A university marine museum keeps a collection of mechanical sea creatures. It wants a tethered robotic fish that swims by its tail round a shallow indoor pool. Visitors look down from the rim. They should be able to follow the motion from the drive to the tail, so the fish wears no skin, and it should read as a fish from a few metres away. It should seem to swim freely, with its tether as little in view as possible.

The museum's workshop builds the fish itself, spares included. Cost matters moderately: this is a middle-priced exhibit, made to be repaired. The fish runs for demonstrations of some ten minutes, several times a day, and stays in fresh water between them. It must float upright when stopped. Staff lift it out by hand without undoing the tether, and must be able to unplug it for service.

A fixed arm reaches over the middle of the pool. A control box outside the pool holds the isolated supply, fuse, stop button and speed control; its cable ends in a three-pin M8 connector at the arm.

| Need | Target or limit |
|---|---|
| Volume | 6 a year |
| Pool | 2.6 m across, water 200 mm deep |
| Arm | upper face 320 mm above the pool floor; four M4 bolts on a 52 mm circle, round a slot 14 mm wide |
| Supply | 6 V DC, limited to 1 A |
| Fish length | 450 mm at most |
| Clearance of tail over floor | 10 mm at least |
| Tail beat under load | 2 Hz |
| Swimming speed | 0.1 m/s at least |
| Laps in one direction | unlimited |
| Lift by hand, tether attached | 400 mm |
| Mass, fish and everything hung on the arm | 1.2 kg at most |

# The design

### What the pool asks of the fish

The water is only 200 mm deep, yet the tail needs height to push. That sets the layout: buoyancy on top, mechanism under it, tail low. I also need loads. At 2 Hz I estimate 180 N mm at the tail's main pivot, and at full voltage 250 there, 120 at the tail root and 50 at the flap. These are upper estimates, to be tested in water. For handling I take a 20 N sideways push on the tail, 130 mm behind the main pivot.

### Float above, works open below

A hollow hull would hide the works, and one leak would sink it. Closed-cell foam cannot flood. The float is a rounded diamond 214 long, 82 wide and 58 high, about 436 cm³. The fish is budgeted at 420 g, but adding up the pieces points nearer 500 g, so I size for that: 0.8 × 436 = 349 cm³ of wet foam plus about 150 cm³ of hardware carries 500 g, with a fifth of the float dry.

The spine is two brass strips, 11 x 2, held 12 apart by spacers whose pressed spigots dowel them together. Brass keeps the weight low, but C260 and C360 can lose zinc in standing water. The spine rises 14 degrees toward the nose, which keeps the tail deep. Two small brass weights slide in slots for trim.

Head, dorsal fin, side fins, rear body, tail and flap are flat red ABS plates. They read as a fish and hide little.

### One motor and two sprung joints

A motor at each tail joint would need three seals and a controller in the water. A single servo at the main pivot would have to reverse four times a second. One motor that turns steadily and drives a crank needs neither, and is easy to follow wherever it can be seen.

The crank radius is 6 mm, the rod 117 and the rocker 18. The tail arm swings asin(6/18) = 19.5 degrees each way. The pivots stand √(117² + 18² − 6²) = 118.2 mm apart, so both strokes take the same time.

The water bends the rest. At the root, two tapered stainless leaves give 0.44 N m a radian: 0.12/0.44 is 16 degrees, short of the 20-degree horns. At the flap, a torsion spring gives 0.11: 0.05/0.11 is 26 degrees, short of the 30-degree stops.

### Torque through the crank

At mid-stroke the linkage divides torque by three: 180 × 6/18 = 60 N mm at the crank, or 83 at full voltage. The 6 V gearmotor gives 100 N mm at 120 rpm, which is 2 Hz, and 200 at the 1 A limit. Seals, gears and bushes add friction. If the full 180 fell at mid-stroke, I estimate 125 N mm, above the rating for a moment but within the limit. The average should stay below 100, and for a full 2 Hz below about 80: the motor turns 150 rpm unloaded on 6 V, so the 0.23 V lost in the leads costs 0.23 × 150/6 = 6 rpm, which takes 20 N mm less load to win back.

Standing upright, the 81 mm drive would stick out of the float. It therefore lies along the spine in a recess, and two acetal mitre gears turn the drive upright. They are set 0.15 mm apart beyond their mounting distance, because acetal swells in water.

The handling push sets the linkage sizes. It puts 20 × 130/18 = 145 N in the rod:

- The 6 x 6 acetal rod buckles at about 225 N.
- The 4 mm crank pin bends at 145 × 4.7/6.3 = 108 MPa.
- The 5 mm crankshaft bends at about 130 MPa, against a yield near 240.

At mid-stroke that push also sends 145 × 6 = 870 N mm to the mitre gears. Their teeth should not carry that. I rely on the spur gearbox turning backward first, which must be tried. If it holds, a slipping clutch must be added.

### Keeping water out of the motor

I seal the steadily turning motor shaft. A ground sleeve of 316 runs in a greased bronze bush and two 6 x 11 x 4 shaft seals. The acetal can has a cap at each end with a 1.5 mm O-ring, squeezed from 1.5 to 1.25. The cap screws lie outside the rings, so they open no leak path. Each lead leaves through its own wire seal. Crank, tail arm and tail root turn in open acetal bushes on stainless, lubricated by the pool.

### A tether that neither winds up nor steers

A stainless tube hangs from two stainless ball bearings in a housing on the arm, and a slip ring above it allows endless laps. The boom is a 4 mm brass tube that carries the two wires inside.

A boom above the water would cross the visitors' view and look like a pusher. I run it under water, 80 mm above the floor. The price is that the fish cannot pass over it and must be set abeam of the cord before starting. The boom also lies in water that the tail stirs.

A rigid boom fails when the fish is lifted. A 310 mm tow cord gives at most some 180 of the 400 mm, and bending 610 mm of free tube by the other 220 means about 3 × 110 000 × 220 × 2/610² = 390 MPa, past the yield of drawn brass. So its heel is hinged and lifts 60 degrees between stops.

A thin braided cord of about 310 mm takes the pull to its own eye on the float. The lead beside it is 370 long and stays slack. At 0.5 A, some 1.7 m of twin AWG26 lead loses about 0.23 V.

### Six a year, without moulds

At six a year no tool pays back. The process sets the shapes:

- Float, red plates and rod are routed; inside corners take the cutter's radius.
- Strips, bars, brackets and leaves are laser-cut flat, some then bent.
- Brass blocks are milled from one side on a carrier, which a second set-up removes.
- Pins, caps, bushes and housing are turned.

Gearmotor, mitre gears, seals, bearings, slip ring, connectors and fasteners are bought. The gears and motor shaft are ordered cross-drilled.

### Wiring decides the order of assembly

Plain wires are soldered to the bare motor, and the can, rear cap and wire seals go over their free ends. The tail is built as one unit, then the spine, crank, drive and tail arm are joined. The float goes on with the wires led up through its well. The socket is soldered on and potted above the float, then drops in with its seat.

At the pivot, the tether is drawn through boom and post before the slip ring and cover close the top.

For service the fish unplugs at the float, its cord is untied, and the float comes off with two screws and the socket's nut. Two more screws free the drive from the spine, which uncovers the lower cap screws; an M3 screw then draws the rear cap. With the motor's gear off, the shaft seals hook out from the front.

### Check against the brief

- **Volume, 6 a year:** met; no piece needs a dedicated mould.
- **Pool width:** met. Boom eye at about 0.63 m, cord 0.31 and tail 0.25 give 1.19 m even with the tail pointing straight out, inside 1.3.
- **Arm:** met; 52 mm bolt circle, and an 11 mm post through the slot.
- **Supply:** met; 6 V, with 0.5 A at rated torque and an M8 plug on the cover.
- **Length:** met, about 400 mm of 450.
- **Floor clearance:** about 16 mm at the flap's lower lobe with the tail straight and the fish trimmed, against 10. Not shown swimming: a 20-degree roll lowers a lobe swung 70 mm aside by up to 70 × sin 20° = 24 mm, so it could touch the floor.
- **2 Hz:** to be tested; at rated torque the leads' loss leaves about 114 rpm, or 1.9 Hz, so the average must stay below about 80 N mm, or the motor needs a lower reduction.
- **0.1 m/s:** to be tested; I expect 0.08 to 0.2, so the low end could miss, and the springs would then need retuning.
- **Unlimited laps:** met; the slip ring has no stop.
- **Lift:** met; the boom's eye rises about 0.64 × sin 60° = 0.55 m, against 0.4. The fish must be lifted clear of the fixed arm, which the raised boom would otherwise meet.
- **Mass:** met on the estimate: budget 870 g, perhaps 100 g more, of 1200.
- **Upright when stopped:** expected, since the brass hangs low; to be tested.
- **Short runs, standing wet between them:** to be tested, above all on the shaft seals and the brass.
- **Cost:** not costed; parts and hours must be priced.
- **Seen from the rim:** not shown. From above, the 82 mm float covers motor, crank and rod; sight lines must be drawn, and the float narrowed, at the same volume, if they fail.
- **Built by the workshop:** ask whether it can laser-cut and grind.

Weak spots remain. The deep tail pushes well below the float, so the fish may roll some 20 degrees each way near 2 Hz; this needs watching at the first swim. The 1.5 mm wire eye on the boom bends at about 4.5 N sideways if the boom is held. The flap's thin stops are for light handling, so staff should lift by the float. Before release the tail's depth must follow the measured roll, the eye become 2 mm wire, and the stops be worked out.

design.py (build123d, millimetres) builds the pieces and their assembly, and ends with product, the parts list, where each made piece names the folder of its shop programs. Part 1 of 3:

FILE: design.py
"""Tethered exhibit fish: a foam float over a brass spine, one sealed gearmotor, a crank and rocker, and a tail of three joints.

The fish's own frame has X forward along the spine and Z up the tail arm's pin.
"""
import functools
import math

from build123d import *


# ---- Pose
RAKE, ARM_Z = 14, 98  # the spine rises toward the nose, which keeps the tail deep
POOL_FLOOR = -17  # z = 0 is the flap's lower lobe, which swims so far clear of the floor
ARM_POSE, FLAP_POSE = 5, 27
ROOT_SWING, FLAP_SWING = 20, 30

# ---- Holes and fits
CLEAR = {2: 2.2, 3: 3.2}
PITCH = {2: 0.4, 3: 0.5, 4: 0.7, 5: 0.5, 8: 1, 10: 0.75}
CORNER_R = 1.6  # inside corners of the milled brass
PIN_D, PIN_HOLE, RUN_HOLE, PIN_PRESS = 3, 3.05, 3.1, 0.03  # the pressed ends are knurled
PIN_HEAD_D, PIN_HEAD_H, PIN_TIP, END_PLAY = 5, 1.2, 1, 0.1
SHEET_PLAY = 0.4  # under a clip whose stack is of sheet as sold
E_CLIPS, CLIP_PLAY = {1.5: (1.2, 3, 0.3), 3: (2.3, 6, 0.6), 4: (3.2, 7, 0.6)}, 0.05  # DIN 6799 for a pin of that size: groove, outside, thickness
BUSH_WALL, BUSH_PRESS, BUSH_PLAY, BUSH_L, FLANGE_W, FLANGE_T = 1, 0.06, 0.15, 3, 1, 1  # pressing leaves 0.09 of the play
BUSH_SEAT = PIN_D + 2 * BUSH_WALL
THRUST_WASHER_T, WASHER_T, SMALL_WASHER_T, THIN_NUT_H = 1, 0.8, 0.3, 2.5
LEAD_IN = 0.3

# ---- Spine
STRIP_W, STRIP_T, STRIP_GAP, STRIP_END = 11, 2, 12, 152
SPINE_TOP = STRIP_GAP / 2 + STRIP_T
POSTS_X, SADDLES_X, HEAD_BLOCK_X = (9, 133), (32, 72), 147
TRIM_SLOTS = [(52, 20), (93, 22)]  # middle and travel
WEIGHTS_X, WEIGHT_D, WEIGHT_H = [x for x, _ in TRIM_SLOTS], 11, 10
SPACER_D, SPIGOT_D, SPIGOT_L, SPIGOT_PRESS = 6, 4.5, 1.8, 0.03  # the spigots dowel the two strips together
POST_D, POST_H, POST_STUD, POST_THREAD, STUD_NECK, STUD_RELIEF = 5.5, 26, 7, 10, 2.3, 1.5
INSERT_D, INSERT_H, INSERT_GROOVES, KEY_W, KEY_DEPTH, GLUE_GAP = 6, 16, (4, 10), 1.5, 0.4, 0.1

# ---- Crank and rocker: the pivots stand so far apart that both strokes take the same time
CRANK_R, ROD_L, ROCKER_R = 6, 117, 18
CRANK_X = math.sqrt(ROD_L**2 + ROCKER_R**2 - CRANK_R**2)
ARM_SWING = math.degrees(math.asin(CRANK_R / ROCKER_R))
ROCKER_ANGLE = math.degrees(math.asin(ROD_L / CRANK_X))
DISC_D, DISC_T, DISC_BORE = 20, 5, 5.05
THRUST_Z = SPINE_TOP + FLANGE_T + THRUST_WASHER_T + END_PLAY / 2  # back of the gear above, and of the disc below
CRANK_COLLAR, ROD_T, ROD_W, ROD_EYE = 1.5, 6, 6, 10  # the rod buckles at 225 N; 20 N on the tail load it with 145
ROD_TOP = -THRUST_Z - DISC_T - CRANK_COLLAR
# With 145 N in the rod the crank pin bends at 110 MPa, the rocker pin at 100 and the crankshaft at 130.
ROD_PIN_D, ROD_HOLE, ROD_COLLAR_D, CRANK_SEAT_L = 4, 4.1, 6, 4.5
ROCKER_SEAT, ROCKER_FLANGE_D, ROCKER_FLANGE_T = 6, 9, 1.5
ROCKER_THREAD, ROCKER_STUD, ROCKER_NECK, ROCKER_RELIEF = 5, 4, 4.3, 1.5  # M5 x 0.5; its nut, at 2 N m, keeps the flange shut
SHAFT_D, SHAFT_IN_GEAR, SHAFT_FLAT, SHAFT_FLAT_L = 5, 11, 2, 4.5
CRANKSHAFT_L = DISC_T + 2 * THRUST_Z + SHAFT_IN_GEAR

# ---- Mitre gears
MODULE, TEETH, FACE_W, BACKLASH = 0.8, 20, 3.5, 0.12
MOUNTING, GEAR_BORE, GEAR_HUB_D, GEAR_HUB_L, GEAR_PIN_D, GEAR_PIN_Z = 18, 4, 10, 7.5, 1, 4

# ---- Sealed drive
MOTOR_Z, NOSE_X = THRUST_Z + MOUNTING, 99
MESH_EASE = 0.15  # the motor's gear stands back so far, since both gears swell in the water
GEAR_GAP = CRANK_X - MOUNTING - MESH_EASE - NOSE_X
MOTOR_D, GEARBOX_L, MOTOR_L, MOTOR_HOLES, BOSS_D, BOSS_H = 25, 21, 52, 17, 7, 2.5  # 25GA-370 gearmotor
MOTOR_SHAFT_D, MOTOR_SHAFT_L = 4, 29
TERMINAL_Y, TERMINAL_L = 8, 3.5
CAN_D, CAN_BORE, DRIVE_L = 30, 26, 81
MOUTH_D, MOUTH_L = 26.5, 5  # the O-rings pass the screw holes unsqueezed
NOSE_L, CAP_L, CAP_FLANGE, CAP_PLAY, CAP_SCREW_Z = 16, 12, 2, 0.1, 5.5
CAP_THREAD, SINK_D = 5, 4.5  # ISO 10642 M2
PULLER_THREAD = 4  # an M3 screw in here draws the rear cap
CAN_L = DRIVE_L - 2 * CAP_FLANGE
RING_CORD, RING_ROOT, RING_GROOVE_W, RING_Z = 1.5, 23.5, 2, 9.5
JOURNAL_D, JOURNAL_L, JOURNAL_GAP, JOURNAL_CONE, JOURNAL_Z = 6, 13.5, 0.05, (0.4, 1), 3  # the sleeve on the motor's shaft
SEAL_D, SEAL_L, GREASE_GAP = 11, 4, 0.5  # two shaft seals 6 x 11 x 4 (DIN 3760 A), lips toward the water, packed with silicone grease
SEAL_SEAT = 2 * SEAL_L + GREASE_GAP
NOSE_BUSH_D, NOSE_BUSH_L, NOSE_BUSH_BORE, NOSE_BUSH_PRESS = 9, 4.5, 6.05, 0.09  # knurled; it runs in grease behind the seals
SCREW_RING_CORD, SCREW_RECESS_D, SCREW_RECESS = 1, 5.4, 0.8  # O-ring 3 x 1 in a groove under the head of each motor screw
WIRE_SEAL_D, WIRE_SEAL_BORE, WIRE_SEAL_L, WIRE_SEAT, LEAD_HOLE = 4.1, 0.8, 6, 3.6, 2  # a single wire seal for each lead
HOLLOW_D, HOLLOW_L = 20, 4
SADDLE_T, SADDLE_WALL, SADDLE_FOOT, SLIT_W = 5, 1.5, 8, 2
EAR_ANGLE, EAR_T, EAR_REACH, EAR_SCREW_R = 55, 3, 22.5, 19.5
BAND_D = 31.6  # the can's band lies between the saddles, which sets the mesh of the gears
BAND_Z = [x + side * (SADDLE_T + END_PLAY / 2) / 2 - (NOSE_X - DRIVE_L + CAP_FLANGE) for x, side in zip(SADDLES_X, (1, -1))]

# ---- Float: a rounded diamond from above; its flat underside dips toward the nose
FLOAT_Z, FLOAT_DIP, SHOULDER_X = 33, 6, 40
# height, tail end, nose end, half width
FLOAT_ROWS = [(0, -39, 159, 29), (4, -42, 166, 33.5), (10, -43, 169, 37.5), (18, -44, 170, 40), (27, -44, 168, 41), (36, -43, 162, 40),
              (44, -39, 152, 37.5), (50, -33, 140, 33.5), (54.5, -25, 125, 28), (57, -14, 110, 22), (58, 0, 98, 14)]
# half of the plan from nose to tail: share of the length before or behind the shoulder, share of the half width
FLOAT_PLAN = [(1, 0), (0.99, 0.09), (0.94, 0.21), (0.78, 0.41), (0.55, 0.62), (0.33, 0.81), (0.14, 0.95), (0, 1),
              (-0.2, 0.87), (-0.45, 0.57), (-0.7, 0.31), (-0.9, 0.15), (-0.98, 0.07), (-1, 0)]
ARCHES, ARCH_CORNER = [(14, 105, 17, 4), (94, 118, 10, 6)], 4  # from, to, radius, height of the centre
GEAR_POCKET_D, GEAR_POCKET_H = 21, 4.5
LEAD_GROOVE = (38, 90, 5, 25)  # from, to, width, depth
FIN_SLOT_X, HEAD_SLOT_X, FIN_SLOT_W = -18, 147, 3.2
VENT_X, VENT_D = 41, 3
STUB_X = 89
SEAT_W, SEAT_L, SEAT_TAIL, SEAT_TOP, SEAT_HOLE = 12, 12, 12, 1.5, 5.2  # the seat of socket and tow eye, flush with the float's back
SEAT_POCKET, WELL_D = (8, 6.1), 10  # the socket's collar is keyed in the pocket; the slack of its leads lies in the well below
SOCKET_COLLAR, SOCKET_FLATS, SOCKET_L, SOCKET_THREAD = 7.5, 6, 10, 9  # M5 x 0.5 connector, IEC 61076-2-105
SHELL_BORE, SHELL_L = 4.8, 5  # the shell round its solder cups
TOW_X, TOW_WIRE, TOW_R, TOW_LEG, TOW_SUNK = -11, 1.5, 2.5, 12, 11  # the tow eye, behind the stub
PLUG_Z, PLUG_NUT_D, PLUG_NUT_L, PLUG_D, PLUG_L = 5, 6.5, 6, 4.4, 17
PLUG_THREAD = SOCKET_THREAD - SEAT_TOP - PLUG_Z
LEAD_BORE, SHRINK_WALL, BOOT_TAPER = 2.4, 0.5, 4  # the boots slide on loose, and are shrunk round the lead's two wires of 1.0
STUB_TIP = [1, (25, 15), 2]

# ---- Red plates: corners as (x, z, radius)
FIN_T, TAIL_T, NOTCH_R = 3, 2.5, 1.1
ROOT_X, TAIL_Z, FLAP_X, FLAP_GAP = -78, -7, -59, 4
HEAD_SLIT = [(152.5, 21, 1), (169, 21, 2.5), (169, 15, 2.5), (152.5, 15, 1)]  # open between the float's nose and the head block
HEAD_OUTLINE = [(152.5, -21, 2), (194, -18, 120), (230, 0, 9), (215, 35, 60), (184, 57, 110), (152.5, 66, 1), *HEAD_SLIT]
HEAD_SCREWS = [(160, -4), (160, 8)]
DORSAL_OUTLINE = [(FIN_SLOT_X, 57, 1), (-43, 60, 50), (-79, 82, 18), (-98, 67, 15), (-70, 3, 30), (-43, -7, 1), (-41, 1, NOTCH_R), (FIN_SLOT_X, 1, 1)]
BODY_OUTLINE = [(-77, 10, 1), (-46, 21, 60), (-8, 11, 1), (-8, 5.5, 1), (-22.5, 5.5, NOTCH_R), (-22.5, -5.5, NOTCH_R), (-8, -5.5, 1), (-15, -34, 8),
                (-52, -34, 120), (-77, -27, 1), (-77, -21, 1), (-73, -21, NOTCH_R), (-73, -15.5, 1), (-58.5, -15.5, NOTCH_R), (-58.5, -4.5, NOTCH_R),
                (-73, -4.5, 1), (-73, 0, NOTCH_R), (-77, 0, 1)]
COIL_NOTCH_W, COIL_NOTCH_L = 15, 2.8  # on both sides of the flap's gap, for its spring
TAIL_HALF = [(-3, 14, 1), (-9, 23, 12), (FLAP_X + FLAP_GAP / 2, 50, 1)]
TAIL_NOSE = [(-10, -14, NOTCH_R), (-10, 5.5, NOTCH_R), (-4, 5.5, 1)]
FLAP_HALF = [(-FLAP_GAP / 2, 50, 1), (-21, 57, 25), (-42, 48, 8), (-30, 0, 90)]
SIDE_FIN_HALF = [(0, 13, 1), (22, 13.5, 60), (43, 7.5, 9)]

# ---- Head block and side fins
HEAD_BLOCK_T, HEAD_SHANK_L, CHEEK_T, CHEEK_END, CHEEK_Z = 7, 10, 2, 166, (-10, 14)
BRACKET_X, BRACKET_W, BRACKET_T, BRACKET_FLAT, BRACKET_R, WING_L, DROOP = 140, 22, 1.5, 13, 1.5, 12, 25
SIDE_FIN_START, SIDE_FIN_SCREWS = 2, [(5.5, -6), (5.5, 6)]

# ---- Tail arm
KNUCKLE_H = STRIP_GAP - 2 * (FLANGE_T + END_PLAY)
HUB_D, HUB_TONGUE, ROCKER_T, ROCKER_W, ROCKER_EYE = 9, 22, 5, 7, 11
ROCKER_DROP = -KNUCKLE_H / 2 - ROD_TOP
BAR_T, BAR_Z, ROOT_Z = 1, 3, -10
BAR_OUTLINE = [(-7.5, -5, 1), (-7.5, 6, 1), (-66.5, 6, 1), (-66.5, -0.5, 1), (-72.5, -0.5, 1), (-72.5, -14, 2), (-51, -14, 3), (-51, -1, 2), (-40, -1, 10), (-32, -5, 4)]
BAR_SCREWS = [(-11, 0), (-62.5, ROOT_Z), (-69, ROOT_Z)]
LEAF_SCREWS = [(-18, 0), (-27, 0)]
HUB_SCREWS = [BAR_SCREWS[0], LEAF_SCREWS[0]]
BODY_SCREW = (-54.5, ROOT_Z)
STAY_SCREWS, STAY_W, STAY_T = [(-38, 15), (-12, 9)], 5, 1
BAR_FACE = FIN_T / 2 + BAR_T

# ---- Tail root
KNUCKLE_D, KNUCKLE_TONGUE, HORN_L, HORN_T = 8.5, 19, 8.5, 1.5
FORK_T, FORK_NOSE, FORK_BACK, FORK_SLOT, FORK_L = 5.5, 3, 6, 9.5, 17
FORK_CHEEK_T = (FORK_T - TAIL_T) / 2
FORK_END = [(-FORK_L, SPINE_TOP, 3), (-FORK_L, -SPINE_TOP, 3)]
FORK_SCREWS = [(-13.5, -4), (-13.5, 4)]
# The two tapered leaves give 0.44 N m a radian: at 2 Hz the water swings the root 11 degrees (160 MPa), well short of the horns
LEAF_T, LEAF_OUTLINE = 1.2, [(-14, -5, 1), (-14, 6, 1), (-92, 6, 2), (-92, 0.5, 2), (-33, -5, 20)]
CLAMP_T, CLAMP_OUTLINE = 2, [(-14, -5, 1), (-14, 6, 1), (-31, 6, 1), (-31, -5, 1)]  # keeps the leaf's bending off its holes
BUTTON_AT, BUTTON_D, BUTTON_HOLE, BUTTON_HEAD = (-12, BAR_Z - TAIL_Z), 2.5, 2.6, (2.2, 1.5)  # each leaf bears 0.25 on a head of this acetal rivet

# ---- Flap hinges
HINGES_Z, HINGE_H, HINGE_L, HINGE_T, HINGE_CUT, CURL_R, CURL = (-27, 27), 14, 8.5, 0.5, 1.7, 0.85, 280
RIVET_D, RIVET_HOLE, RIVET_X, RIVET_PITCH = 1.5, 1.6, 5.5, 8
STOP_T, STOP_W, STOP_TAB, STOP_R = 1, 5, 5.5, 1.5  # one on each face of each hinge, under its two rivets
STOP_BEND_X = ((TAIL_T + HINGE_T) / 2 + STOP_R + STOP_T) * math.tan(math.radians(FLAP_SWING / 2))
HINGE_PIN_D, HINGE_PIN_TIP, HINGE_GRIP = 1.5, 0.8, HINGE_H + SHEET_PLAY  # an E-clip at each end leaves the hinge free
HINGE_GROOVE_W = 0.4  # the narrowest blade, where DIN 6799 has 0.34
# The torsion spring gives 0.11 N m a radian: the water's peak of 0.05 N m swings the flap 26 degrees (340 MPa), and it takes 0.058 to reach a stop.
COIL_WIRE, COIL_R, COIL_TURNS, COIL_PITCH = 1.2, 3.25, 8, 1.4
COIL_LEG, COIL_EYE_R, COIL_EYE, COIL_TIP = 9, 2.4, 190, 3  # each leg hooks round a screw, clamped between two pads on the plate's far face
COIL_H = COIL_PITCH * (COIL_TURNS + FLAP_POSE / 360)
COIL_EYE_Z = COIL_H / 2 + COIL_EYE_R
PAD_D, PAD_T = 7, 1

# ---- Pool pivot: it hangs from the exhibit's arm over the pool; the water stands about 200 deep
PIVOT_AT, BOOM_HEADING = (-356, 793), -57
FOOT_D, FOOT_H, FOOT_EDGE, FOOT_Z = 34, 15, 4, 26  # the weight at the post's end, clear of the floor; the post drains through it
MAST_D, MAST_BORE, MAST_THREAD, MAST_NECK, MAST_RELIEF = 11, 7, 10, 9, 1.5
HOUSING_Z, HOUSING_D, HOUSING_H, HOUSING_WAIST, UPPER_BEARING_Z = 320, 36, 36, 16.5, 25
MOUNT_D, MOUNT_T, MOUNT_PCD, MOUNT_HOLE = 62, 6, 52, 4.5  # four M4 bolts hold it on that arm, over a slot for the post
COVER_D, COVER_H, COVER_SKIRT, COVER_BORE, COVER_TOP, COVER_PLAY, COVER_THREAD = 40, 70, 22, 33, 7, 0.2, 7
BEARING_BORE, BEARING_D, BEARING_W, BEARING_RING, BEARING_PRESS = 10, 19, 5, 12.9, 0.05  # 6800; both seats have a shoulder
MAST_GROOVE, MAST_CLIP_T, MAST_GROOVE_W, MAST_TOP = 9.6, 1, 1.1, 33  # DIN 471 10; the post hangs on it
MAST_CLIP_Z = UPPER_BEARING_Z + BEARING_W
SLIP_D, SLIP_L, SLIP_FLANGE_D, SLIP_FLANGE_T, SLIP_HOLES_R, SLIP_SOCKET = 15.5, 16, 32, 2, 13.5, 6
ROTOR_D, SLIP_STUB, COUPLING_L, COUPLING_GRIP = 5, 9, 5, 0.2
SUPPLY_THREAD, SUPPLY_HEX, SUPPLY_HEX_H, SUPPLY_L = 8, 11, 3, 9  # M8 x 1 connector, IEC 61076-2-104
CROSS_HOLE, CROSS_SINK, DOG_D, DOG_L, BOOM_SCREW_L = 3, 3.8, 2.5, 2, 10  # for the set screw's dog
SPLICES_Z = (315, 290)  # the two joints of the slip ring's leads, staggered in the post's bore
AIR_HOLE_Z = 300  # airs the post's bore above the water
GROMMET_Z, GROMMET_HOLE, GROMMET_BORE, GROMMET_D, GROMMET_LIP = 100, 4, 2, 6.5, 1.2  # where the lead leaves the post
TUBE_D, TUBE_WALL = 4, 0.5
BOOM_Z, BOOM_SIDE, BOOM_START, BOOM_KNEE, BOOM_SWEEP, BOOM_REACH, BOOM_TURN, BOOM_TIP, BOOM_R = 80, 10, -26, 295, 3, 598, 22, 12, 12
# The boom's heel is hinged in a slot beside the post and rests on its floor. At the eye, 0.15 N lift it and 0.02 N turn it;
# pressed down, it meets the pool's floor at half of its yield stress.
BOOM_LIFT, HEEL_X, HEEL_DROP = 60, -13, 4.5  # the pin lies behind the post and under the tube
HEEL_T, HEEL_R, HEEL_BACK, HEEL_TOE, HEEL_PLAY = 6, 3.5, 5, 16, 0.2
PIVOT_HUB_W, PIVOT_HUB_H, PIVOT_HUB_BORE, PIVOT_HUB_BOSS, PIVOT_HUB_BACK = 17, 10, 11.1, 13, 17
HEEL_PIN_Z = PIVOT_HUB_H - HEEL_R
BOOT_LAP, BOOT_TIP = 7, [5]
LIFT_LOOP = [(-25, 1, 102), (-42, 4, 101), (-52, 7, 91), (-46, 9.5, 81.5)]  # the lead between the post and the boom's root
HOOK_D, HOOK_LAP, HOOK_SHANK, HOOK_R = 1.5, 12, 44, 4
HOOK_MOVES = [HOOK_SHANK, (185, HOOK_R), 2, (40, HOOK_R), 7.4]  # bent shut: the eye for the tow cord
CORD_D = 0.5  # braided polyethylene; it lies along the lead and comes taut first, so that no pull reaches the copper
SLACK_LEAD = [[-24, 246, 69], [-17, 215, 87], [7, 118, 153], [21, 91, 171], [33, 71, 187], [40, 52, 195], [53, 30, 213]]
LEAD_LOOP = [[62, 25, 226], [68, 20, 238], [69, 12, 244], [66, 4, 242]]

ON_BASE = (Align.CENTER, Align.CENTER, Align.MIN)
HANGING = (Align.CENTER, Align.CENTER, Align.MAX)
FROM_LEFT = (Align.MIN, Align.CENTER)


# ---- Sketches and cutters that several pieces share
def polar(r, angle):
    return Vector(r, 0).rotate(Axis.Z, angle)


def outline(corners):
    """A polygon whose corners (x, y, radius) are rounded."""
    arcs = []
    for before, corner, after in zip(corners[-1:] + corners[:-1], corners, corners[1:] + corners[:1]):
        at = Vector(corner[:2])
        back, on = (Vector(before[:2]) - at).normalized(), (Vector(after[:2]) - at).normalized()
        setback = sum(corner[2:]) / math.tan(math.radians(back.get_angle(on)) / 2)
        arcs.append((at + back * setback, at + on * setback, -back))
    with BuildSketch() as sketch:
        with BuildLine():
            for (start, end, way), following in zip(arcs, arcs[1:] + arcs[:1]):
                if start != end:
                    TangentArc(start, end, tangent=way)
                Line(end, following[0])
        make_face()
    return sketch.sketch


def both_sides(half):
    return half + [(x, -y, r) for x, y, r in reversed(half) if y]


def coil_notch(edge, way):
    """The upper corners of the spring's notch in a plate's edge; the plate lies that way along x."""
    return [(edge, COIL_NOTCH_W / 2, 0.5), (edge + way * COIL_NOTCH_L, COIL_NOTCH_W / 2, NOTCH_R)]


def turned(*points):
    """The half section (radius, z) of a round piece."""
    return Plane.XZ * outline(list(points))


def drilled(d, depth):
    """The half section of a blind hole down from z = 0, with the drill's point."""
    return [(0, 0), (d / 2, 0), (d / 2, -depth), (0, -depth - 0.3 * d)]


def core_depth(d, thread):
    return thread + 3 * PITCH[d]


def tapped(d, thread):
    """The half section of a blind tapped hole down from z = 0."""
    core = d - PITCH[d]
    return [(0, 0), (d / 2, 0), (d / 2, -thread), (core / 2, -thread), *drilled(core, core_depth(d, thread))[2:]]


def cutter(section):
    with BuildPart() as part:
        revolve(turned(*section), Axis.Z)
    return part.part


def bent_strip(flat, radius, angle, leg, t):
    """The section of a strip that runs along +x to the origin, bends toward +y and runs on; its underside is y = 0."""
    centre = Vector(0, t + radius)
    outer, inner = ([centre + polar(r, -90 + angle * k / 2) for k in range(3)] for r in (radius + t, radius))
    run = polar(leg, angle)
    with BuildSketch() as sketch:
        with BuildLine():
            Polyline(inner[0], (-flat, t), (-flat, 0), outer[0])
            ThreePointArc(*outer)
            Polyline(outer[2], *([outer[2] + run, inner[2] + run] if leg else []), inner[2])
            ThreePointArc(*inner)
        make_face()
    return sketch.sketch


def centre_line(moves):
    """Of a tube or wire that starts up +z; a move is a feed, or a bend (angle toward +x, radius)."""
    with BuildLine() as path:
        end, heading = Vector(0, 0), Vector(0, 1)
        for move in moves:
            edge = JernArc(end, heading, move[1], -move[0]) if isinstance(move, tuple) else Line(end, end + heading * move)
            end, heading = edge @ 1, edge % 1
    return Plane.XZ * path.wire()


def end_of(moves):
    """The frame in which such a tube would go on."""
    return Pos(centre_line(moves) @ 1) * Rot(0, sum(move[0] for move in moves if isinstance(move, tuple)), 0)


def bent_stock(moves, d, wall=0):
    with BuildPart() as part:
        with BuildSketch():
            Circle(d / 2)
            if wall:
                Circle(d / 2 - wall, mode=Mode.SUBTRACT)
        sweep(path=centre_line(moves))
    return part.part


def plate(corners, t, screws=(), rivets=()):
    with BuildPart() as part:
        extrude(outline(corners), t, dir=(0, 0, 1))
        for places, d in ((screws, CLEAR[2]), (rivets, RIVET_HOLE)):
            if places:
                with Locations(*places):
                    Hole(d / 2)
    return part.part


# ---- Frames of the moving bodies
FISH = Pos(0, 0, ARM_Z) * Rot(0, -RAKE, 0)
ARM = FISH * Rot(0, 0, ARM_POSE)
ROOT = ARM * Pos(ROOT_X, 0, ROOT_Z)
TAIL = ARM * Pos(ROOT_X, 0, TAIL_Z)
HINGE = TAIL * Pos(FLAP_X, CURL_R - TAIL_T / 2, 0)
FLAP = HINGE * Rot(0, 0, FLAP_POSE) * Pos(0, TAIL_T / 2 - CURL_R, 0)
FLOAT_ON_SPINE = Pos(0, 0, FLOAT_Z) * Rot(0, FLOAT_DIP, 0)
FLOAT = FISH * FLOAT_ON_SPINE
DRIVE = FISH * Pos(NOSE_X, 0, MOTOR_Z) * Rot(0, 90, 0)
REAR_CAP = DRIVE * Pos(0, 0, -DRIVE_L) * Rot(180, 0, 0)
SOCKET = FLOAT * Pos(STUB_X, 0, FLOAT_ROWS[-1][0])
PLUG = SOCKET * Pos(0, 0, PLUG_Z)
STUB = PLUG * Pos(0, 0, PLUG_L + BOOT_TAPER) * Rot(0, 0, 180)
PIVOT = Pos(*PIVOT_AT, POOL_FLOOR) * Rot(0, 0, BOOM_HEADING)
HOUSING = PIVOT * Pos(0, 0, HOUSING_Z)
PIVOT_TOP = HOUSING * Pos(0, 0, HOUSING_H)
COVER = PIVOT_TOP * Pos(0, 0, -COVER_SKIRT)
HEEL = PIVOT * Pos(HEEL_X, BOOM_SIDE, BOOM_Z - HEEL_DROP)
PIVOT_HUB_Z = BOOM_Z - HEEL_DROP - HEEL_PIN_Z
BOOM = PIVOT * Plane((BOOM_START, BOOM_SIDE, BOOM_Z), x_dir=(0, -1, 0), z_dir=(1, 0, 0)).location
NEAR, FAR, DOWN, OUTWARD = Rot(90, 0, 0), Rot(-90, 0, 0), Rot(180, 0, 0), Rot(0, 90, 0)

ROCKER_END = polar(ROCKER_R, ROCKER_ANGLE + ARM_POSE)
DIAGONAL = ROCKER_END - Vector(CRANK_X, 0)
CRANK_POSE = math.degrees(math.atan2(DIAGONAL.Y, DIAGONAL.X) - math.acos((DIAGONAL.length**2 + CRANK_R**2 - ROD_L**2) / (2 * DIAGONAL.length * CRANK_R)))
CRANK_END = Vector(CRANK_X, 0) + polar(CRANK_R, CRANK_POSE)
ROD_POSE = math.degrees(math.atan2((CRANK_END - ROCKER_END).Y, (CRANK_END - ROCKER_END).X))
CRANK = FISH * Pos(CRANK_X, 0, 0) * Rot(0, 0, CRANK_POSE + 180)  # its +x points away from the crank pin
MOTOR_SHAFT = DRIVE * Rot(0, 0, 180 + 180 / TEETH - CRANK_POSE % (360 / TEETH))
MOTOR_GEAR = MOTOR_SHAFT * Pos(0, 0, GEAR_GAP)
CRANK_GEAR = CRANK * Pos(0, 0, THRUST_Z)


# ---- Float and what is bonded into it
def float_plan(z, tail, nose, half_width):
    ring = FLOAT_PLAN + [(u, -v) for u, v in FLOAT_PLAN[-2:0:-1]]
    points = [Vector(SHOULDER_X + u * (nose - SHOULDER_X if u > 0 else SHOULDER_X - tail), v * half_width, z) for u, v in ring]
    run = [0]
    for (u, v), (u1, v1) in zip(ring, ring[1:] + ring[:1]):
        run.append(run[-1] + math.hypot(3 * (u1 - u), v1 - v))
    return Face(Wire([Edge.make_spline(points, periodic=True, parameters=run)]))


@functools.cache
def float_body():
    with BuildPart() as part:
        loft([float_plan(*row) for row in FLOAT_ROWS])
    return part.part


def arch(start, end, radius, height):
    """A round-topped recess for the drive, open below."""
    with BuildPart() as part:
        with BuildSketch(Plane.YZ.offset(start)):
            SlotCenterPoint((0, -radius), (0, height), 2 * radius)
        extrude(amount=end - start)
        fillet([edge for face in part.faces().filter_by(Axis.X) for edge in face.edges()], ARCH_CORNER)
    return part.part


def on_spine(x, z):
    """A place given on the spine, in the float's own frame."""
    return FLOAT_ON_SPINE.inverse() * Pos(x, 0, z)


def seat_plan(gap=0):
    with BuildSketch() as sketch:
        SlotCenterPoint((-SEAT_TAIL / 2, 0), (0, 0), SEAT_W + gap)
    return sketch.sketch


def make_float():
    start, end, width, depth = LEAD_GROOVE
    height = FLOAT_ROWS[-1][0]
    with BuildPart() as part:
        add(float_body())
        for sizes in ARCHES:
            add(arch(*sizes), mode=Mode.SUBTRACT)
        with Locations((on_spine(CRANK_X, MOTOR_Z).position.X, 0)):
            Cylinder(GEAR_POCKET_D / 2, 2 * GEAR_POCKET_H, mode=Mode.SUBTRACT)
        with BuildSketch(), Locations(((start + end) / 2, 0)):
            SlotOverall(end - start, width)
        extrude(amount=depth, mode=Mode.SUBTRACT)
        with Locations(Pos(FIN_SLOT_X, 0), Pos(HEAD_SLOT_X, 0) * Rot(0, 0, 180)):
            Box(height, FIN_SLOT_W, 3 * height, align=(Align.MAX, Align.CENTER, Align.CENTER), mode=Mode.SUBTRACT)
        with Locations(*[on_spine(x, SPINE_TOP) * DOWN for x in POSTS_X]):
            add(cutter(drilled(INSERT_D + GLUE_GAP, POST_H + INSERT_H)), mode=Mode.SUBTRACT)
        extrude(Pos(STUB_X, 0, height) * seat_plan(2 * GLUE_GAP), -SEAT_L, mode=Mode.SUBTRACT)
        with Locations((STUB_X, 0, height)):
            Hole(WELL_D / 2)
        with Locations((VENT_X, 0, height)):  # lets the air out of the recess
            Hole(VENT_D / 2)
    return part.part


def make_float_insert():
    r = INSERT_D / 2
    keys = [point for z in INSERT_GROOVES for point in ((r, z), (r - KEY_DEPTH, z), (r - KEY_DEPTH, z + KEY_W), (r, z + KEY_W))]  # the glue keys into these
    with BuildPart() as part:
        revolve(turned((1.5, 0), (r, 0), *keys, (r, INSERT_H - LEAD_IN), (r - LEAD_IN, INSERT_H), (1.5, INSERT_H)), Axis.Z)
    return part.part


def make_float_post():
    relief, top = POST_H + STUD_RELIEF, POST_H + POST_STUD
    with BuildPart() as part:
        revolve(turned((0, 0), (POST_D / 2, 0), (POST_D / 2, POST_H), (STUD_NECK / 2, POST_H), (STUD_NECK / 2, relief), (1.5, relief),
                       (1.5, top - 0.4), (1.1, top), (0, top)), Axis.Z)
        with Locations(DOWN):
            add(cutter(tapped(3, POST_THREAD)), mode=Mode.SUBTRACT)
    return part.part


TOW_HOLES = [(TOW_X + side * TOW_R, 0) for side in (-1, 1)]


def make_socket_seat():
    """The pocket keeps the socket from turning. With its nut off, the socket drops through the float, and the float lifts away."""
    with BuildPart() as part:
        extrude(seat_plan(), SEAT_L)
        with BuildSketch(Plane.XY.offset(SEAT_TOP)):
            RectangleRounded(*SEAT_POCKET, CORNER_R)
        extrude(amount=SEAT_L, mode=Mode.SUBTRACT)
        chamfer(part.edges().group_by(Axis.Z)[-1], LEAD_IN)
        Hole(SEAT_HOLE / 2)
        with Locations(*TOW_HOLES):
            Hole((TOW_WIRE + GLUE_GAP) / 2)
    return part.part


TOW_MOVES = [TOW_LEG, (180, TOW_R), TOW_LEG]


def make_tow_eye():
    return bent_stock(TOW_MOVES, TOW_WIRE)


# ---- Red plates
RIVETS_Z = [z + side * RIVET_PITCH / 2 for z in HINGES_Z for side in (-1, 1)]


def make_head_plate():
    return plate(HEAD_OUTLINE, FIN_T, HEAD_SCREWS)


def make_dorsal_fin():
    return plate(DORSAL_OUTLINE, FIN_T)


def make_side_fin():
    return plate(both_sides(SIDE_FIN_HALF), FIN_T, SIDE_FIN_SCREWS)


def make_body_plate():
    return plate(BODY_OUTLINE, FIN_T, [LEAF_SCREWS[1], BODY_SCREW, *STAY_SCREWS])


def make_tail_plate():
    corners = both_sides(TAIL_HALF + coil_notch(FLAP_X + FLAP_GAP / 2, 1)) + TAIL_NOSE
    screws = [*[(x, z + ROOT_Z - TAIL_Z) for x, z in FORK_SCREWS], (FLAP_X + COIL_LEG, COIL_EYE_Z)]
    with BuildPart() as part:
        add(plate(corners, TAIL_T, screws, [(FLAP_X + RIVET_X, z) for z in RIVETS_Z]))
        with Locations(BUTTON_AT):
            Hole(BUTTON_HOLE / 2)
    return part.part


def make_flap():
    return plate(both_sides(coil_notch(-FLAP_GAP / 2, -1)[::-1] + FLAP_HALF), TAIL_T, [(-COIL_LEG, -COIL_EYE_Z)], [(-RIVET_X, z) for z in RIVETS_Z])


# ---- Spine
STRIP_SEATS = [(0, PIN_HOLE), (CRANK_X, SHAFT_D + 2 * BUSH_WALL), *[(x, SPIGOT_D) for x in (*POSTS_X, *SADDLES_X)]]


def make_spine_strip():
    r = STRIP_W / 2
    with BuildPart() as part:
        with BuildSketch():
            Rectangle(STRIP_END, STRIP_W, align=FROM_LEFT)
            Circle(r)
            for x, travel in TRIM_SLOTS:
                with Locations((x, 0)):
                    SlotCenterToCenter(travel, CLEAR[3], mode=Mode.SUBTRACT)
        extrude(amount=STRIP_T)
        with Locations((HEAD_BLOCK_X, 0)):
            Hole(CLEAR[3] / 2)
        for x, d in STRIP_SEATS:
            with Locations((x, 0)):
                Hole(d / 2)
    return part.part


def ring(bore, d, length, lead_in=LEAD_IN):
    """A plain ring, chamfered outside at its upper end."""
    with BuildPart() as part:
        Cylinder(d / 2, length, align=ON_BASE)
        if lead_in:
            chamfer(part.edges().sort_by(Axis.Z)[-1], lead_in)
        Hole(bore / 2)
    return part.part


def make_spine_spacer():
    r = (SPIGOT_D + SPIGOT_PRESS) / 2
    end = [(CLEAR[3] / 2, -SPIGOT_L), (r - LEAD_IN, -SPIGOT_L), (r, LEAD_IN - SPIGOT_L), (r, 0), (SPACER_D / 2, 0)]
    with BuildPart() as part:
        revolve(turned(*end, *[(x, STRIP_GAP - z) for x, z in reversed(end)]), Axis.Z)
    return part.part


def make_trim_weight():
    return ring(3, WEIGHT_D, WEIGHT_H, 0.5)


def flanged_bush(shaft):
    seat, top = shaft / 2 + BUSH_WALL, FLANGE_T + BUSH_L
    r, rim = seat + BUSH_PRESS / 2, seat + FLANGE_W
    with BuildPart() as part:
        revolve(turned((0, 0), (rim, 0), (rim, FLANGE_T), (r, FLANGE_T), (r, top - LEAD_IN), (r - LEAD_IN, top), (0, top)), Axis.Z)
        Hole((shaft + BUSH_PLAY) / 2)
    return part.part


def make_flanged_bush():
    return flanged_bush(PIN_D)


def make_crank_bush():
    return flanged_bush(SHAFT_D)


def make_head_block():
    """Clamped between the strips by two screws; the float's slit keeps the head plate in line."""
    low, high = CHEEK_Z
    with BuildPart() as part:
        with BuildSketch(Plane.XY.offset(FIN_T / 2 + CHEEK_T)):
            add(outline([(STRIP_END, low, 1), (CHEEK_END, low, 4), (CHEEK_END, high, 2), (STRIP_END, high, 1)]))
            with Locations((STRIP_END - HEAD_SHANK_L, 0)):
                Rectangle(HEAD_SHANK_L, STRIP_GAP, align=FROM_LEFT)
            with Locations(*[(STRIP_END - 0.8, side * (STRIP_GAP / 2 + 0.8)) for side in (-1, 1)]):
                Circle(CORNER_R, mode=Mode.SUBTRACT)
        extrude(amount=HEAD_BLOCK_T, dir=(0, 0, -1))
        with Locations((STRIP_END, low, FIN_T / 2)):
            Box(CHEEK_END - STRIP_END, high - low, HEAD_BLOCK_T, align=(Align.MIN, Align.MIN, Align.MAX), mode=Mode.SUBTRACT)
        with Locations(*HEAD_SCREWS):
            Hole(CLEAR[2] / 2)
        with Locations(Pos(HEAD_BLOCK_X, 0) * NEAR):
            Hole(1.5)
    return part.part


def make_fin_bracket():
    with BuildPart() as part:
        extrude(Plane.XZ * Pos(BRACKET_FLAT / 2, 0) * bent_strip(BRACKET_FLAT / 2, BRACKET_R, DROOP, WING_L, BRACKET_T), BRACKET_W / 2, both=True)
        with Locations(*[WING * Pos(x, y) for x, y in SIDE_FIN_SCREWS]):
            Hole(CLEAR[2] / 2, 2 * BRACKET_T)
        mirror(about=Plane.YZ)
        with Locations((0, POSTS_X[1] - BRACKET_X), (0, HEAD_BLOCK_X - BRACKET_X)):
            Hole(CLEAR[3] / 2)
    return part.part


WING = Pos(BRACKET_FLAT / 2, 0, BRACKET_T + BRACKET_R) * Rot(0, -DROOP, 0) * Pos(SIDE_FIN_START, 0, -BRACKET_R)  # the wing's underside, below a fin's root


# ---- Sealed drive
CAP_HOLES = [Rot(0, 0, a) * Pos((MOUTH_D - CAP_PLAY) / 2, 0, -CAP_SCREW_Z) * OUTWARD for a in (0, 180)]


def cap_blank(length):
    """Flange at z = 0, spigot with its O-ring groove below, and two tapped holes outside the ring."""
    r, root, near, far = (CAN_BORE - CAP_PLAY) / 2, RING_ROOT / 2, RING_Z - RING_GROOVE_W / 2, RING_Z + RING_GROOVE_W / 2
    pilot, step = (MOUTH_D - CAP_PLAY) / 2, CAP_FLANGE + MOUTH_L
    with BuildPart() as part:
        revolve(turned((0, 0), (CAN_D / 2, 0), (CAN_D / 2, -CAP_FLANGE), (pilot, -CAP_FLANGE), (pilot, -step), (r, -step - 0.5),
                       (r, -near), (root, -near), (root, -far), (r, -far), (r, LEAD_IN - length), (r - LEAD_IN, -length), (0, -length)), Axis.Z)
        with Locations(*CAP_HOLES):
            add(cutter(tapped(2, CAP_THREAD)), mode=Mode.SUBTRACT)
    return part.part


def make_nose_cap():
    """Bush and seals go in from the front, each seat with its lead-in and shoulder; the seals hook out the same way."""
    seal, bush, boss, floor = SEAL_D / 2, NOSE_BUSH_D / 2, BOSS_D / 2, -SEAL_SEAT - NOSE_BUSH_L
    with BuildPart() as part:
        add(cap_blank(NOSE_L))
        revolve(turned((0, 0), (seal + LEAD_IN, 0), (seal, -2 * LEAD_IN), (seal, -SEAL_SEAT), (bush + LEAD_IN, -SEAL_SEAT), (bush, -SEAL_SEAT - LEAD_IN),
                       (bush, floor), (boss, floor), (boss, -NOSE_L), (0, -NOSE_L)), Axis.Z, mode=Mode.SUBTRACT)
        with GridLocations(0, MOTOR_HOLES, 1, 2):
            Hole(CLEAR[3] / 2)
    return part.part


def make_rear_cap():
    """Each lead makes half a turn in its hollow, so that the cap draws clear of the can without pulling on the motor's tabs."""
    with BuildPart() as part:
        add(cap_blank(CAP_L))
        add(cutter(tapped(3, PULLER_THREAD)), mode=Mode.SUBTRACT)
        with GridLocations(0, 2 * TERMINAL_Y, 1, 2):
            CounterBoreHole(LEAD_HOLE / 2, WIRE_SEAT / 2, WIRE_SEAL_L)
        with Locations((0, 0, -CAP_L)):
            Cylinder(HOLLOW_D / 2, HOLLOW_L, align=ON_BASE, mode=Mode.SUBTRACT)
    return part.part


def make_motor_can():
    r, outer = CAN_BORE / 2, CAN_D / 2
    end = [(r, MOUTH_L + 1), (MOUTH_D / 2, MOUTH_L), (MOUTH_D / 2, LEAD_IN), (MOUTH_D / 2 + LEAD_IN, 0), (outer, 0)]
    band = [(outer, BAND_Z[0]), *[(BAND_D / 2, z) for z in BAND_Z], (outer, BAND_Z[1])]
    with BuildPart() as part:
        revolve(turned(*end, *band, *[(x, CAN_L - z) for x, z in reversed(end)]), Axis.Z)
        with Locations(*CAN_SCREWS):
            CounterSinkHole(CLEAR[2] / 2, SINK_D / 2, outer - r + 1, 90)
    return part.part


CAN_SCREWS = [Rot(0, 0, a) * Pos(CAN_D / 2, 0, z) * OUTWARD for a in (0, 180) for z in (CAP_SCREW_Z - CAP_FLANGE, CAN_L + CAP_FLANGE - CAP_SCREW_Z)]


def make_nose_bush():
    return ring(NOSE_BUSH_BORE, NOSE_BUSH_D + BUSH_PRESS, NOSE_BUSH_L)


def journal_flank(stock=0):
    """The sleeve's outside, with that much left on for grinding."""
    r, (less, cone) = JOURNAL_D / 2 + stock, JOURNAL_CONE
    return [(r, 0), (r, JOURNAL_L - cone), (r - less, JOURNAL_L)]


def make_shaft_sleeve(stock=0):
    """Of 316, since its front stands in the pool, and ground for the bush and the lips; its cone opens the lips, which the shaft's cross hole never touches."""
    bore = (MOTOR_SHAFT_D + JOURNAL_GAP) / 2
    with BuildPart() as part:
        revolve(turned((bore, 0), *journal_flank(stock), (bore, JOURNAL_L)), Axis.Z)
    return part.part


def make_motor_saddle():
    """A slit collar on a foot; a screw across the ears draws it onto the can."""
    with BuildPart() as part:
        with BuildSketch() as sketch:
            Circle(CAN_D / 2 + SADDLE_WALL)
            Rectangle(MOTOR_Z - SPINE_TOP, SADDLE_FOOT, align=FROM_LEFT)
            Rectangle(EAR_REACH, SLIT_W + 2 * EAR_T, rotation=EAR_ANGLE, align=FROM_LEFT)
            fillet(sketch.vertices().filter_by(lambda v: abs(Vector(v).length - CAN_D / 2 - SADDLE_WALL) < 0.01), CORNER_R)
            Circle(CAN_D / 2, mode=Mode.SUBTRACT)
            Rectangle(EAR_REACH, SLIT_W, rotation=EAR_ANGLE, align=FROM_LEFT, mode=Mode.SUBTRACT)
        extrude(amount=SADDLE_T / 2, both=True)
        with Locations(OUTWARD):
            Cylinder(1.5, CAN_D, align=ON_BASE, mode=Mode.SUBTRACT)
        with Locations(EAR_SCREW):
            Cylinder(CLEAR[2] / 2, EAR_T, align=HANGING, mode=Mode.SUBTRACT)
            Cylinder(1, SLIT_W + 2 * EAR_T, align=HANGING, mode=Mode.SUBTRACT)
    return part.part


EAR_SCREW = Rot(0, 0, EAR_ANGLE) * Pos(EAR_SCREW_R, SLIT_W / 2 + EAR_T) * FAR


# ---- Crank, rod and pins
CRANKSHAFT_HOLE = Pos(GEAR_BORE / 2, 0, CRANKSHAFT_L - SHAFT_IN_GEAR + GEAR_PIN_Z) * OUTWARD


def make_crankshaft():
    with BuildPart() as part:
        Cylinder(SHAFT_D / 2, CRANKSHAFT_L - SHAFT_IN_GEAR - LEAD_IN, align=ON_BASE)
        chamfer(part.edges().filter_by(GeomType.CIRCLE), LEAD_IN)
        Cylinder(GEAR_BORE / 2, CRANKSHAFT_L, align=ON_BASE)
        chamfer(part.edges().sort_by(Axis.Z)[-1], LEAD_IN)
        with Locations((SHAFT_FLAT + SHAFT_D / 2, 0)):  # flat for the disc's set screw
            Box(SHAFT_D, SHAFT_D, 2 * SHAFT_FLAT_L, mode=Mode.SUBTRACT)
        with Locations(CRANKSHAFT_HOLE):
            Hole(GEAR_PIN_D / 2)
    return part.part


def make_crank_disc():
    with BuildPart() as part:
        add(ring(DISC_BORE, DISC_D, DISC_T, 0.5))
        with Locations((-CRANK_R, 0)):
            Hole(ROD_PIN_D / 2)
        with Locations(Pos(0, 0, DISC_T / 2) * OUTWARD):
            Cylinder(1.5, DISC_D, align=ON_BASE, mode=Mode.SUBTRACT)
    return part.part


def clipped_end(d, z):
    """The half section of a pin from z = 0 to its tip, with the groove of its E-clip at z."""
    groove, _, t = E_CLIPS[d]
    r, wall, tip = d / 2, z + t + CLIP_PLAY, z + t + PIN_TIP
    return [(r, 0), (r, z), (groove / 2, z), (groove / 2, wall), (r, wall), (r, tip - LEAD_IN), (r - LEAD_IN, tip), (0, tip)]


JOINT_GRIP, ROD_GRIP = 2 * SPINE_TOP + SHEET_PLAY, ROD_T + WASHER_T + SHEET_PLAY


def make_joint_pin():
    with BuildPart() as part:
        revolve(turned((0, -PIN_HEAD_H), (PIN_HEAD_D / 2, -PIN_HEAD_H), (PIN_HEAD_D / 2, 0), *clipped_end(PIN_D, JOINT_GRIP)), Axis.Z)
    return part.part

def make_crank_pin():
    """A journal for the rod above z = 0, a collar, and a knurled end that is pressed in."""
    r, collar, end = (ROD_PIN_D + PIN_PRESS) / 2, ROD_COLLAR_D / 2, -CRANK_COLLAR - CRANK_SEAT_L
    with BuildPart() as part:
        revolve(turned((0, end), (r - LEAD_IN, end), (r, end + LEAD_IN), (r, -CRANK_COLLAR), (collar, -CRANK_COLLAR), (collar, 0),
                       *clipped_end(ROD_PIN_D, ROD_GRIP)), Axis.Z)
    return part.part


def make_rocker_pin():
    """A nut draws its flange against the rocker; the knurled seat holds it while the nut is tightened."""
    seat, stud, neck, flange, shank = (ROCKER_SEAT + PIN_PRESS) / 2, ROCKER_THREAD / 2, ROCKER_NECK / 2, ROCKER_FLANGE_D / 2, ROD_COLLAR_D / 2
    face, top = -ROCKER_DROP, -ROCKER_DROP - ROCKER_T
    end, relief, rim = top - ROCKER_STUD, top + ROCKER_RELIEF, face + ROCKER_FLANGE_T
    with BuildPart() as part:
        revolve(turned((0, end), (neck, end), (stud, end + stud - neck), (stud, top), (neck, top), (neck, relief), (seat - LEAD_IN, relief), (seat, relief + LEAD_IN),
                       (seat, face), (flange, face), (flange, rim), (shank, rim + flange - shank), (shank, 0), *clipped_end(ROD_PIN_D, ROD_GRIP)), Axis.Z)
    return part.part


def make_connecting_rod():
    with BuildPart() as part:
        with BuildSketch() as sketch:
            Rectangle(ROD_L, ROD_W, align=FROM_LEFT)
            with Locations((0, 0), (ROD_L, 0)):
                Circle(ROD_EYE / 2)
            fillet(sketch.vertices().filter_by_position(Axis.X, 0, ROD_L), ROD_W)
        extrude(amount=ROD_T)
        with Locations((0, 0), (ROD_L, 0)):
            Hole(ROD_HOLE / 2)
    return part.part


# ---- Tail arm and root
def make_arm_hub():
    """Barrel, tongue for the bars, and the rocker in one piece."""
    with BuildPart() as part:
        with BuildSketch() as barrel:
            Circle(HUB_D / 2)
            Rectangle(HUB_TONGUE, FIN_T, rotation=180, align=FROM_LEFT)
            fillet(barrel.vertices().filter_by_position(Axis.X, -HUB_D / 2, 0), CORNER_R)
        extrude(amount=KNUCKLE_H / 2, both=True)
        with BuildSketch(Plane.XY.offset(-KNUCKLE_H / 2).rotated((0, 0, ROCKER_ANGLE))) as rocker:
            Circle(HUB_D / 2)
            Rectangle(ROCKER_R, ROCKER_W, align=FROM_LEFT)
            with Locations((ROCKER_R, 0)):
                Circle(ROCKER_EYE / 2)
            fillet(rocker.vertices().filter_by_position(Axis.X, 0, ROCKER_R), CORNER_R)
        extrude(amount=ROCKER_T)
        Hole(BUSH_SEAT / 2)
        with Locations(polar(ROCKER_R, ROCKER_ANGLE)):
            Hole(ROCKER_SEAT / 2)
        with Locations(*[Pos(x, 0, z) * NEAR for x, z in HUB_SCREWS]):
            Hole(CLEAR[2] / 2, FIN_T)
    return part.part


def make_arm_bar():
    return plate(BAR_OUTLINE, BAR_T, [*BAR_SCREWS, *LEAF_SCREWS, BODY_SCREW])


def make_stay():
    """Stiffens the body plate's upper edge."""
    a, b = (Vector(p) for p in STAY_SCREWS)
    with BuildPart() as part:
        with BuildSketch():
            SlotCenterPoint((a + b) / 2, b + (b - a).normalized() * 1.5, STAY_W)
        extrude(amount=STAY_T)
        with Locations(a, b):
            Hole(CLEAR[2] / 2)
    return part.part


def make_root_knuckle():
    """The arm's end block; the fork's blade swings between its two horns."""
    inner, outer = FORK_T / 2, FORK_T / 2 + HORN_T
    with BuildPart() as part:
        with BuildSketch() as sketch:
            Circle(KNUCKLE_D / 2)
            Rectangle(KNUCKLE_TONGUE, FIN_T, align=FROM_LEFT)
            with Locations(*[Rot(0, 0, 180 + side * ROOT_SWING) * Pos(0, side * (inner + outer) / 2) for side in (-1, 1)]):
                Rectangle(HORN_L, HORN_T, align=FROM_LEFT)
            fillet(sketch.vertices().filter_by(lambda v: abs(Vector(v).length - KNUCKLE_D / 2) < 0.01 and abs(v.X) > 2), CORNER_R)
        extrude(amount=KNUCKLE_H / 2, both=True)
        Hole(BUSH_SEAT / 2)
        with Locations(*[Pos(x - ROOT_X, 0) * NEAR for x, _ in BAR_SCREWS[1:]]):
            Hole(CLEAR[2] / 2, FIN_T)
    return part.part


def make_tail_fork():
    inner = STRIP_GAP / 2
    corners = [(FORK_NOSE, -SPINE_TOP), (FORK_NOSE, -inner), (-FORK_BACK, -inner, NOTCH_R), (-FORK_BACK, inner, NOTCH_R), (FORK_NOSE, inner), (FORK_NOSE, SPINE_TOP),
               *FORK_END]
    with BuildPart() as part:
        extrude(outline(corners), FORK_T / 2, both=True)
        with Locations((-FORK_SLOT, 0, TAIL_T / 2)):
            Box(FORK_L, 3 * SPINE_TOP, FORK_T, align=(Align.MAX, Align.CENTER, Align.MAX), mode=Mode.SUBTRACT)
        with Locations(*FORK_SCREWS):
            Hole(CLEAR[2] / 2)
        with Locations(NEAR):
            Hole(PIN_HOLE / 2)
    return part.part


def make_fork_cheek():
    """Clamps the tail plate into the fork's rebate, whatever the sheet measures."""
    front = -FORK_SLOT - SHEET_PLAY
    return plate([(front, -SPINE_TOP, 0.5), (front, SPINE_TOP, 0.5), *FORK_END], FORK_CHEEK_T, FORK_SCREWS)


def make_leaf_spring():
    return plate(LEAF_OUTLINE, LEAF_T, LEAF_SCREWS)


def make_leaf_clamp():
    return plate(CLAMP_OUTLINE, CLAMP_T, LEAF_SCREWS)


def make_hinge_leaf():
    """The pin lies along y; the curl takes half of the height, so two leaves make a hinge."""
    with BuildPart() as part:
        extrude(Plane.XZ.offset(END_PLAY) * bent_strip(HINGE_L, CURL_R, CURL, 0, HINGE_T), HINGE_H / 2 - END_PLAY, dir=(0, -1, 0))
        with Locations((-HINGE_L, 0)):
            Box(HINGE_L - HINGE_CUT, HINGE_H, HINGE_T, align=(Align.MIN, Align.CENTER, Align.MIN))
        with Locations((-RIVET_X, 0)), GridLocations(0, RIVET_PITCH, 1, 2):
            Hole(RIVET_HOLE / 2)
    return part.part


def make_flap_stop():
    """A pad with the hinge leaf's outline, and a tab that passes between the flap's rivets."""
    with BuildPart() as part:
        extrude(Plane.XZ * bent_strip(HINGE_L - STOP_BEND_X, STOP_R, FLAP_SWING, STOP_TAB, STOP_T), STOP_W / 2, both=True)
        with Locations((STOP_BEND_X - HINGE_L, 0)):
            Box(HINGE_L - FLAP_GAP / 2, HINGE_H, STOP_T, align=(Align.MIN, Align.CENTER, Align.MIN))
        with Locations((STOP_BEND_X - RIVET_X, 0)), GridLocations(0, RIVET_PITCH, 1, 2):
            Hole(RIVET_HOLE / 2)
    return part.part


def make_hinge_pin():
    r, groove, wall = HINGE_PIN_D / 2, E_CLIPS[HINGE_PIN_D][0] / 2, HINGE_GRIP / 2 + HINGE_GROOVE_W
    tip = wall + HINGE_PIN_TIP
    end = [(r, HINGE_GRIP / 2), (groove, HINGE_GRIP / 2), (groove, wall), (r, wall), (r, tip - r + groove), (groove, tip), (0, tip)]
    with BuildPart() as part:
        revolve(turned(*end, *[(x, -z) for x, z in reversed(end)]), Axis.Z)
    return part.part


def spring_leg():
    """From the top of the coil round the screw on the tail plate; the hinge's axis is z."""
    return Pos(0, COIL_R, COIL_H / 2) * OUTWARD * Rot(0, 0, 180) * centre_line([COIL_LEG, (COIL_EYE, COIL_EYE_R), COIL_TIP])


def make_flap_spring():
    """Open-wound, left hand."""
    with BuildPart() as part:
        with BuildLine() as path:
            add([spring_leg(), Rot(0, 0, FLAP_POSE) * Rot(0, 180, 0) * spring_leg()])
            add(Pos(0, 0, COIL_H / 2) * Rot(0, 0, 90) * DOWN * Edge.make_helix(COIL_PITCH, COIL_H, COIL_R, lefthand=True))
        with BuildSketch(Plane(path.wire() @ 0, z_dir=path.wire() % 0)):
            Circle(COIL_WIRE / 2)
        sweep(path=path.wire(), is_frenet=True)
    return part.part


def make_anchor_pad():
    return ring(CLEAR[2], PAD_D, PAD_T, 0)


# ---- Pool pivot
def make_pivot_foot():
    with BuildPart() as part:
        revolve(turned((5, 0), (FOOT_D / 2, 0, 1), (FOOT_D / 2, FOOT_H, FOOT_EDGE), (5, FOOT_H)), Axis.Z)
    return part.part


CROSS_HOLES = [Pos(MAST_D / 2, 0, z) * OUTWARD for z in (PIVOT_HUB_Z + PIVOT_HUB_H / 2, AIR_HOLE_Z)]
GROMMET_SEAT = Rot(0, 0, 180) * Pos(MAST_D / 2, 0, GROMMET_Z) * OUTWARD


def make_pivot_post():
    """It turns with the boom, and has no groove or thread where it enters the housing. z is the height over the pool's floor."""
    r, seat, bore = MAST_D / 2, BEARING_BORE / 2, MAST_BORE / 2
    foot, shoulder, wall, top = FOOT_Z + FOOT_H, HOUSING_Z - END_PLAY, HOUSING_Z + MAST_CLIP_Z + MAST_CLIP_T, HOUSING_Z + MAST_TOP
    end, relief, groove = foot - MAST_THREAD, foot - MAST_RELIEF, wall - MAST_GROOVE_W
    with BuildPart() as part:
        revolve(turned((bore, end), (4.5, end), (5, end + 0.5), (5, relief), (MAST_NECK / 2, relief), (MAST_NECK / 2, foot), (r, foot), (r, shoulder), (seat, shoulder),
                       (seat, groove), (MAST_GROOVE / 2, groove), (MAST_GROOVE / 2, wall), (seat, wall), (seat, top - 0.5), (seat - 0.5, top), (bore, top)), Axis.Z)
        with Locations(*CROSS_HOLES):
            CounterSinkHole(CROSS_HOLE / 2, CROSS_SINK / 2, r, 90)
        with Locations(GROMMET_SEAT):
            Hole(GROMMET_HOLE / 2, r)
    return part.part


SLIP_SCREWS = [polar(SLIP_HOLES_R, 60 + 120 * k) for k in range(3)]
MOUNT_HOLES = [polar(MOUNT_PCD / 2, 45 + 90 * k) for k in range(4)]
COVER_SCREWS = [Rot(0, 0, a) * Pos(COVER_D / 2, 0, COVER_SKIRT / 4) * OUTWARD for a in (90, 270)]
COVER_HOLES = [Pos(0, 0, HOUSING_H - COVER_SKIRT) * place * Pos(0, 0, (HOUSING_D - COVER_D) / 2) for place in COVER_SCREWS]


def make_pivot_housing():
    r, seat, waist = HOUSING_D / 2, (BEARING_D - BEARING_PRESS) / 2, HOUSING_WAIST / 2
    with BuildPart() as part:
        revolve(turned((seat, 0), (MOUNT_D / 2, 0), (MOUNT_D / 2, MOUNT_T), (r, MOUNT_T, 2), (r, HOUSING_H), (seat, HOUSING_H), (seat, UPPER_BEARING_Z),
                       (waist, UPPER_BEARING_Z), (waist, BEARING_W), (seat, BEARING_W)), Axis.Z)
        rims = part.edges().filter_by(GeomType.CIRCLE).group_by(Axis.Z)
        chamfer(rims[0] + rims[-1], LEAD_IN)
        with Locations(*MOUNT_HOLES):
            Hole(MOUNT_HOLE / 2)
        with Locations(*[Pos(p.X, p.Y, HOUSING_H) for p in SLIP_SCREWS]):
            add(cutter(tapped(2, CAP_THREAD)), mode=Mode.SUBTRACT)
        with Locations(*COVER_HOLES):
            add(cutter(tapped(3, COVER_THREAD)), mode=Mode.SUBTRACT)
    return part.part


def make_pivot_cover():
    """A bell over slip ring and bearings: it sheds splashes, and breathes at its skirt."""
    r, skirt, room = COVER_D / 2, (HOUSING_D + COVER_PLAY) / 2, COVER_H - COVER_TOP
    with BuildPart() as part:
        revolve(turned((skirt, LEAD_IN), (skirt + LEAD_IN, 0), (r, 0), (r, COVER_H, 3), (4, COVER_H), (4, room), (COVER_BORE / 2, room),
                       (COVER_BORE / 2, COVER_SKIRT), (skirt, COVER_SKIRT)), Axis.Z)
        with Locations(*COVER_SCREWS):
            Hole(CLEAR[3] / 2, r)
    return part.part


HUB_CHEEKS = [BOOM_SIDE + side * SPINE_TOP for side in (-1, 1)]  # as far apart as the spine is high, for the same pin


def make_pivot_hub():
    """The slot's floor stops the boom's heel at both ends of its lift. The set screw pushes along the slot, so it cannot pinch the heel."""
    half, (near, far) = PIVOT_HUB_W / 2, HUB_CHEEKS
    with BuildPart() as part:
        extrude(outline([(PIVOT_HUB_BOSS, -half, 5), (PIVOT_HUB_BOSS, far, 3), (-PIVOT_HUB_BACK, far, 1), (-PIVOT_HUB_BACK, near, 1), (-half, near, CORNER_R),
                         (-half, -half, 5)]), PIVOT_HUB_H, dir=(0, 0, 1))
        Hole(PIVOT_HUB_BORE / 2)
        chamfer(part.faces().sort_by(Axis.Z)[-1].inner_wires()[0].edges(), LEAD_IN)
        with Locations((0, BOOM_SIDE, HEEL_PIN_Z - HEEL_R)):
            Box(2 * PIVOT_HUB_BACK, HEEL_T + HEEL_PLAY, PIVOT_HUB_H, align=ON_BASE, mode=Mode.SUBTRACT)
        with Locations(Pos(HEEL_X, 0, HEEL_PIN_Z) * NEAR):
            Hole(PIN_HOLE / 2)
        with Locations(Pos(0, 0, PIVOT_HUB_H / 2) * OUTWARD):
            Cylinder(2, PIVOT_HUB_BOSS, align=ON_BASE, mode=Mode.SUBTRACT)
    return part.part


def make_boom_heel():
    """The boom is soldered through it. It turns about z; its sole is the lower stop, and its slanted back the upper."""
    corner, top = -HEEL_R * math.tan(math.radians(BOOM_LIFT / 2)), HEEL_DROP + HEEL_T / 2
    rise = (corner + HEEL_BACK) * math.tan(math.radians(BOOM_LIFT))
    with BuildPart() as part:
        extrude(outline([(corner, -HEEL_R, HEEL_R + 1), (HEEL_TOE, -HEEL_R, 0.5), (HEEL_TOE, top, 0.5), (-HEEL_BACK, top, 0.5), (-HEEL_BACK, rise - HEEL_R)]),
                HEEL_T / 2, both=True)
        Hole(RUN_HOLE / 2)
        with Locations(Pos(0, HEEL_DROP) * OUTWARD):
            Hole((TUBE_D + GLUE_GAP) / 2)
    return part.part


def make_rotor_coupling():
    """Soft tube between rotor and post: it takes up the run-out, keeps the damp from the bearings, and pulls free."""
    return ring(ROTOR_D - COUPLING_GRIP, MAST_BORE + COUPLING_GRIP, COUPLING_L, 0)
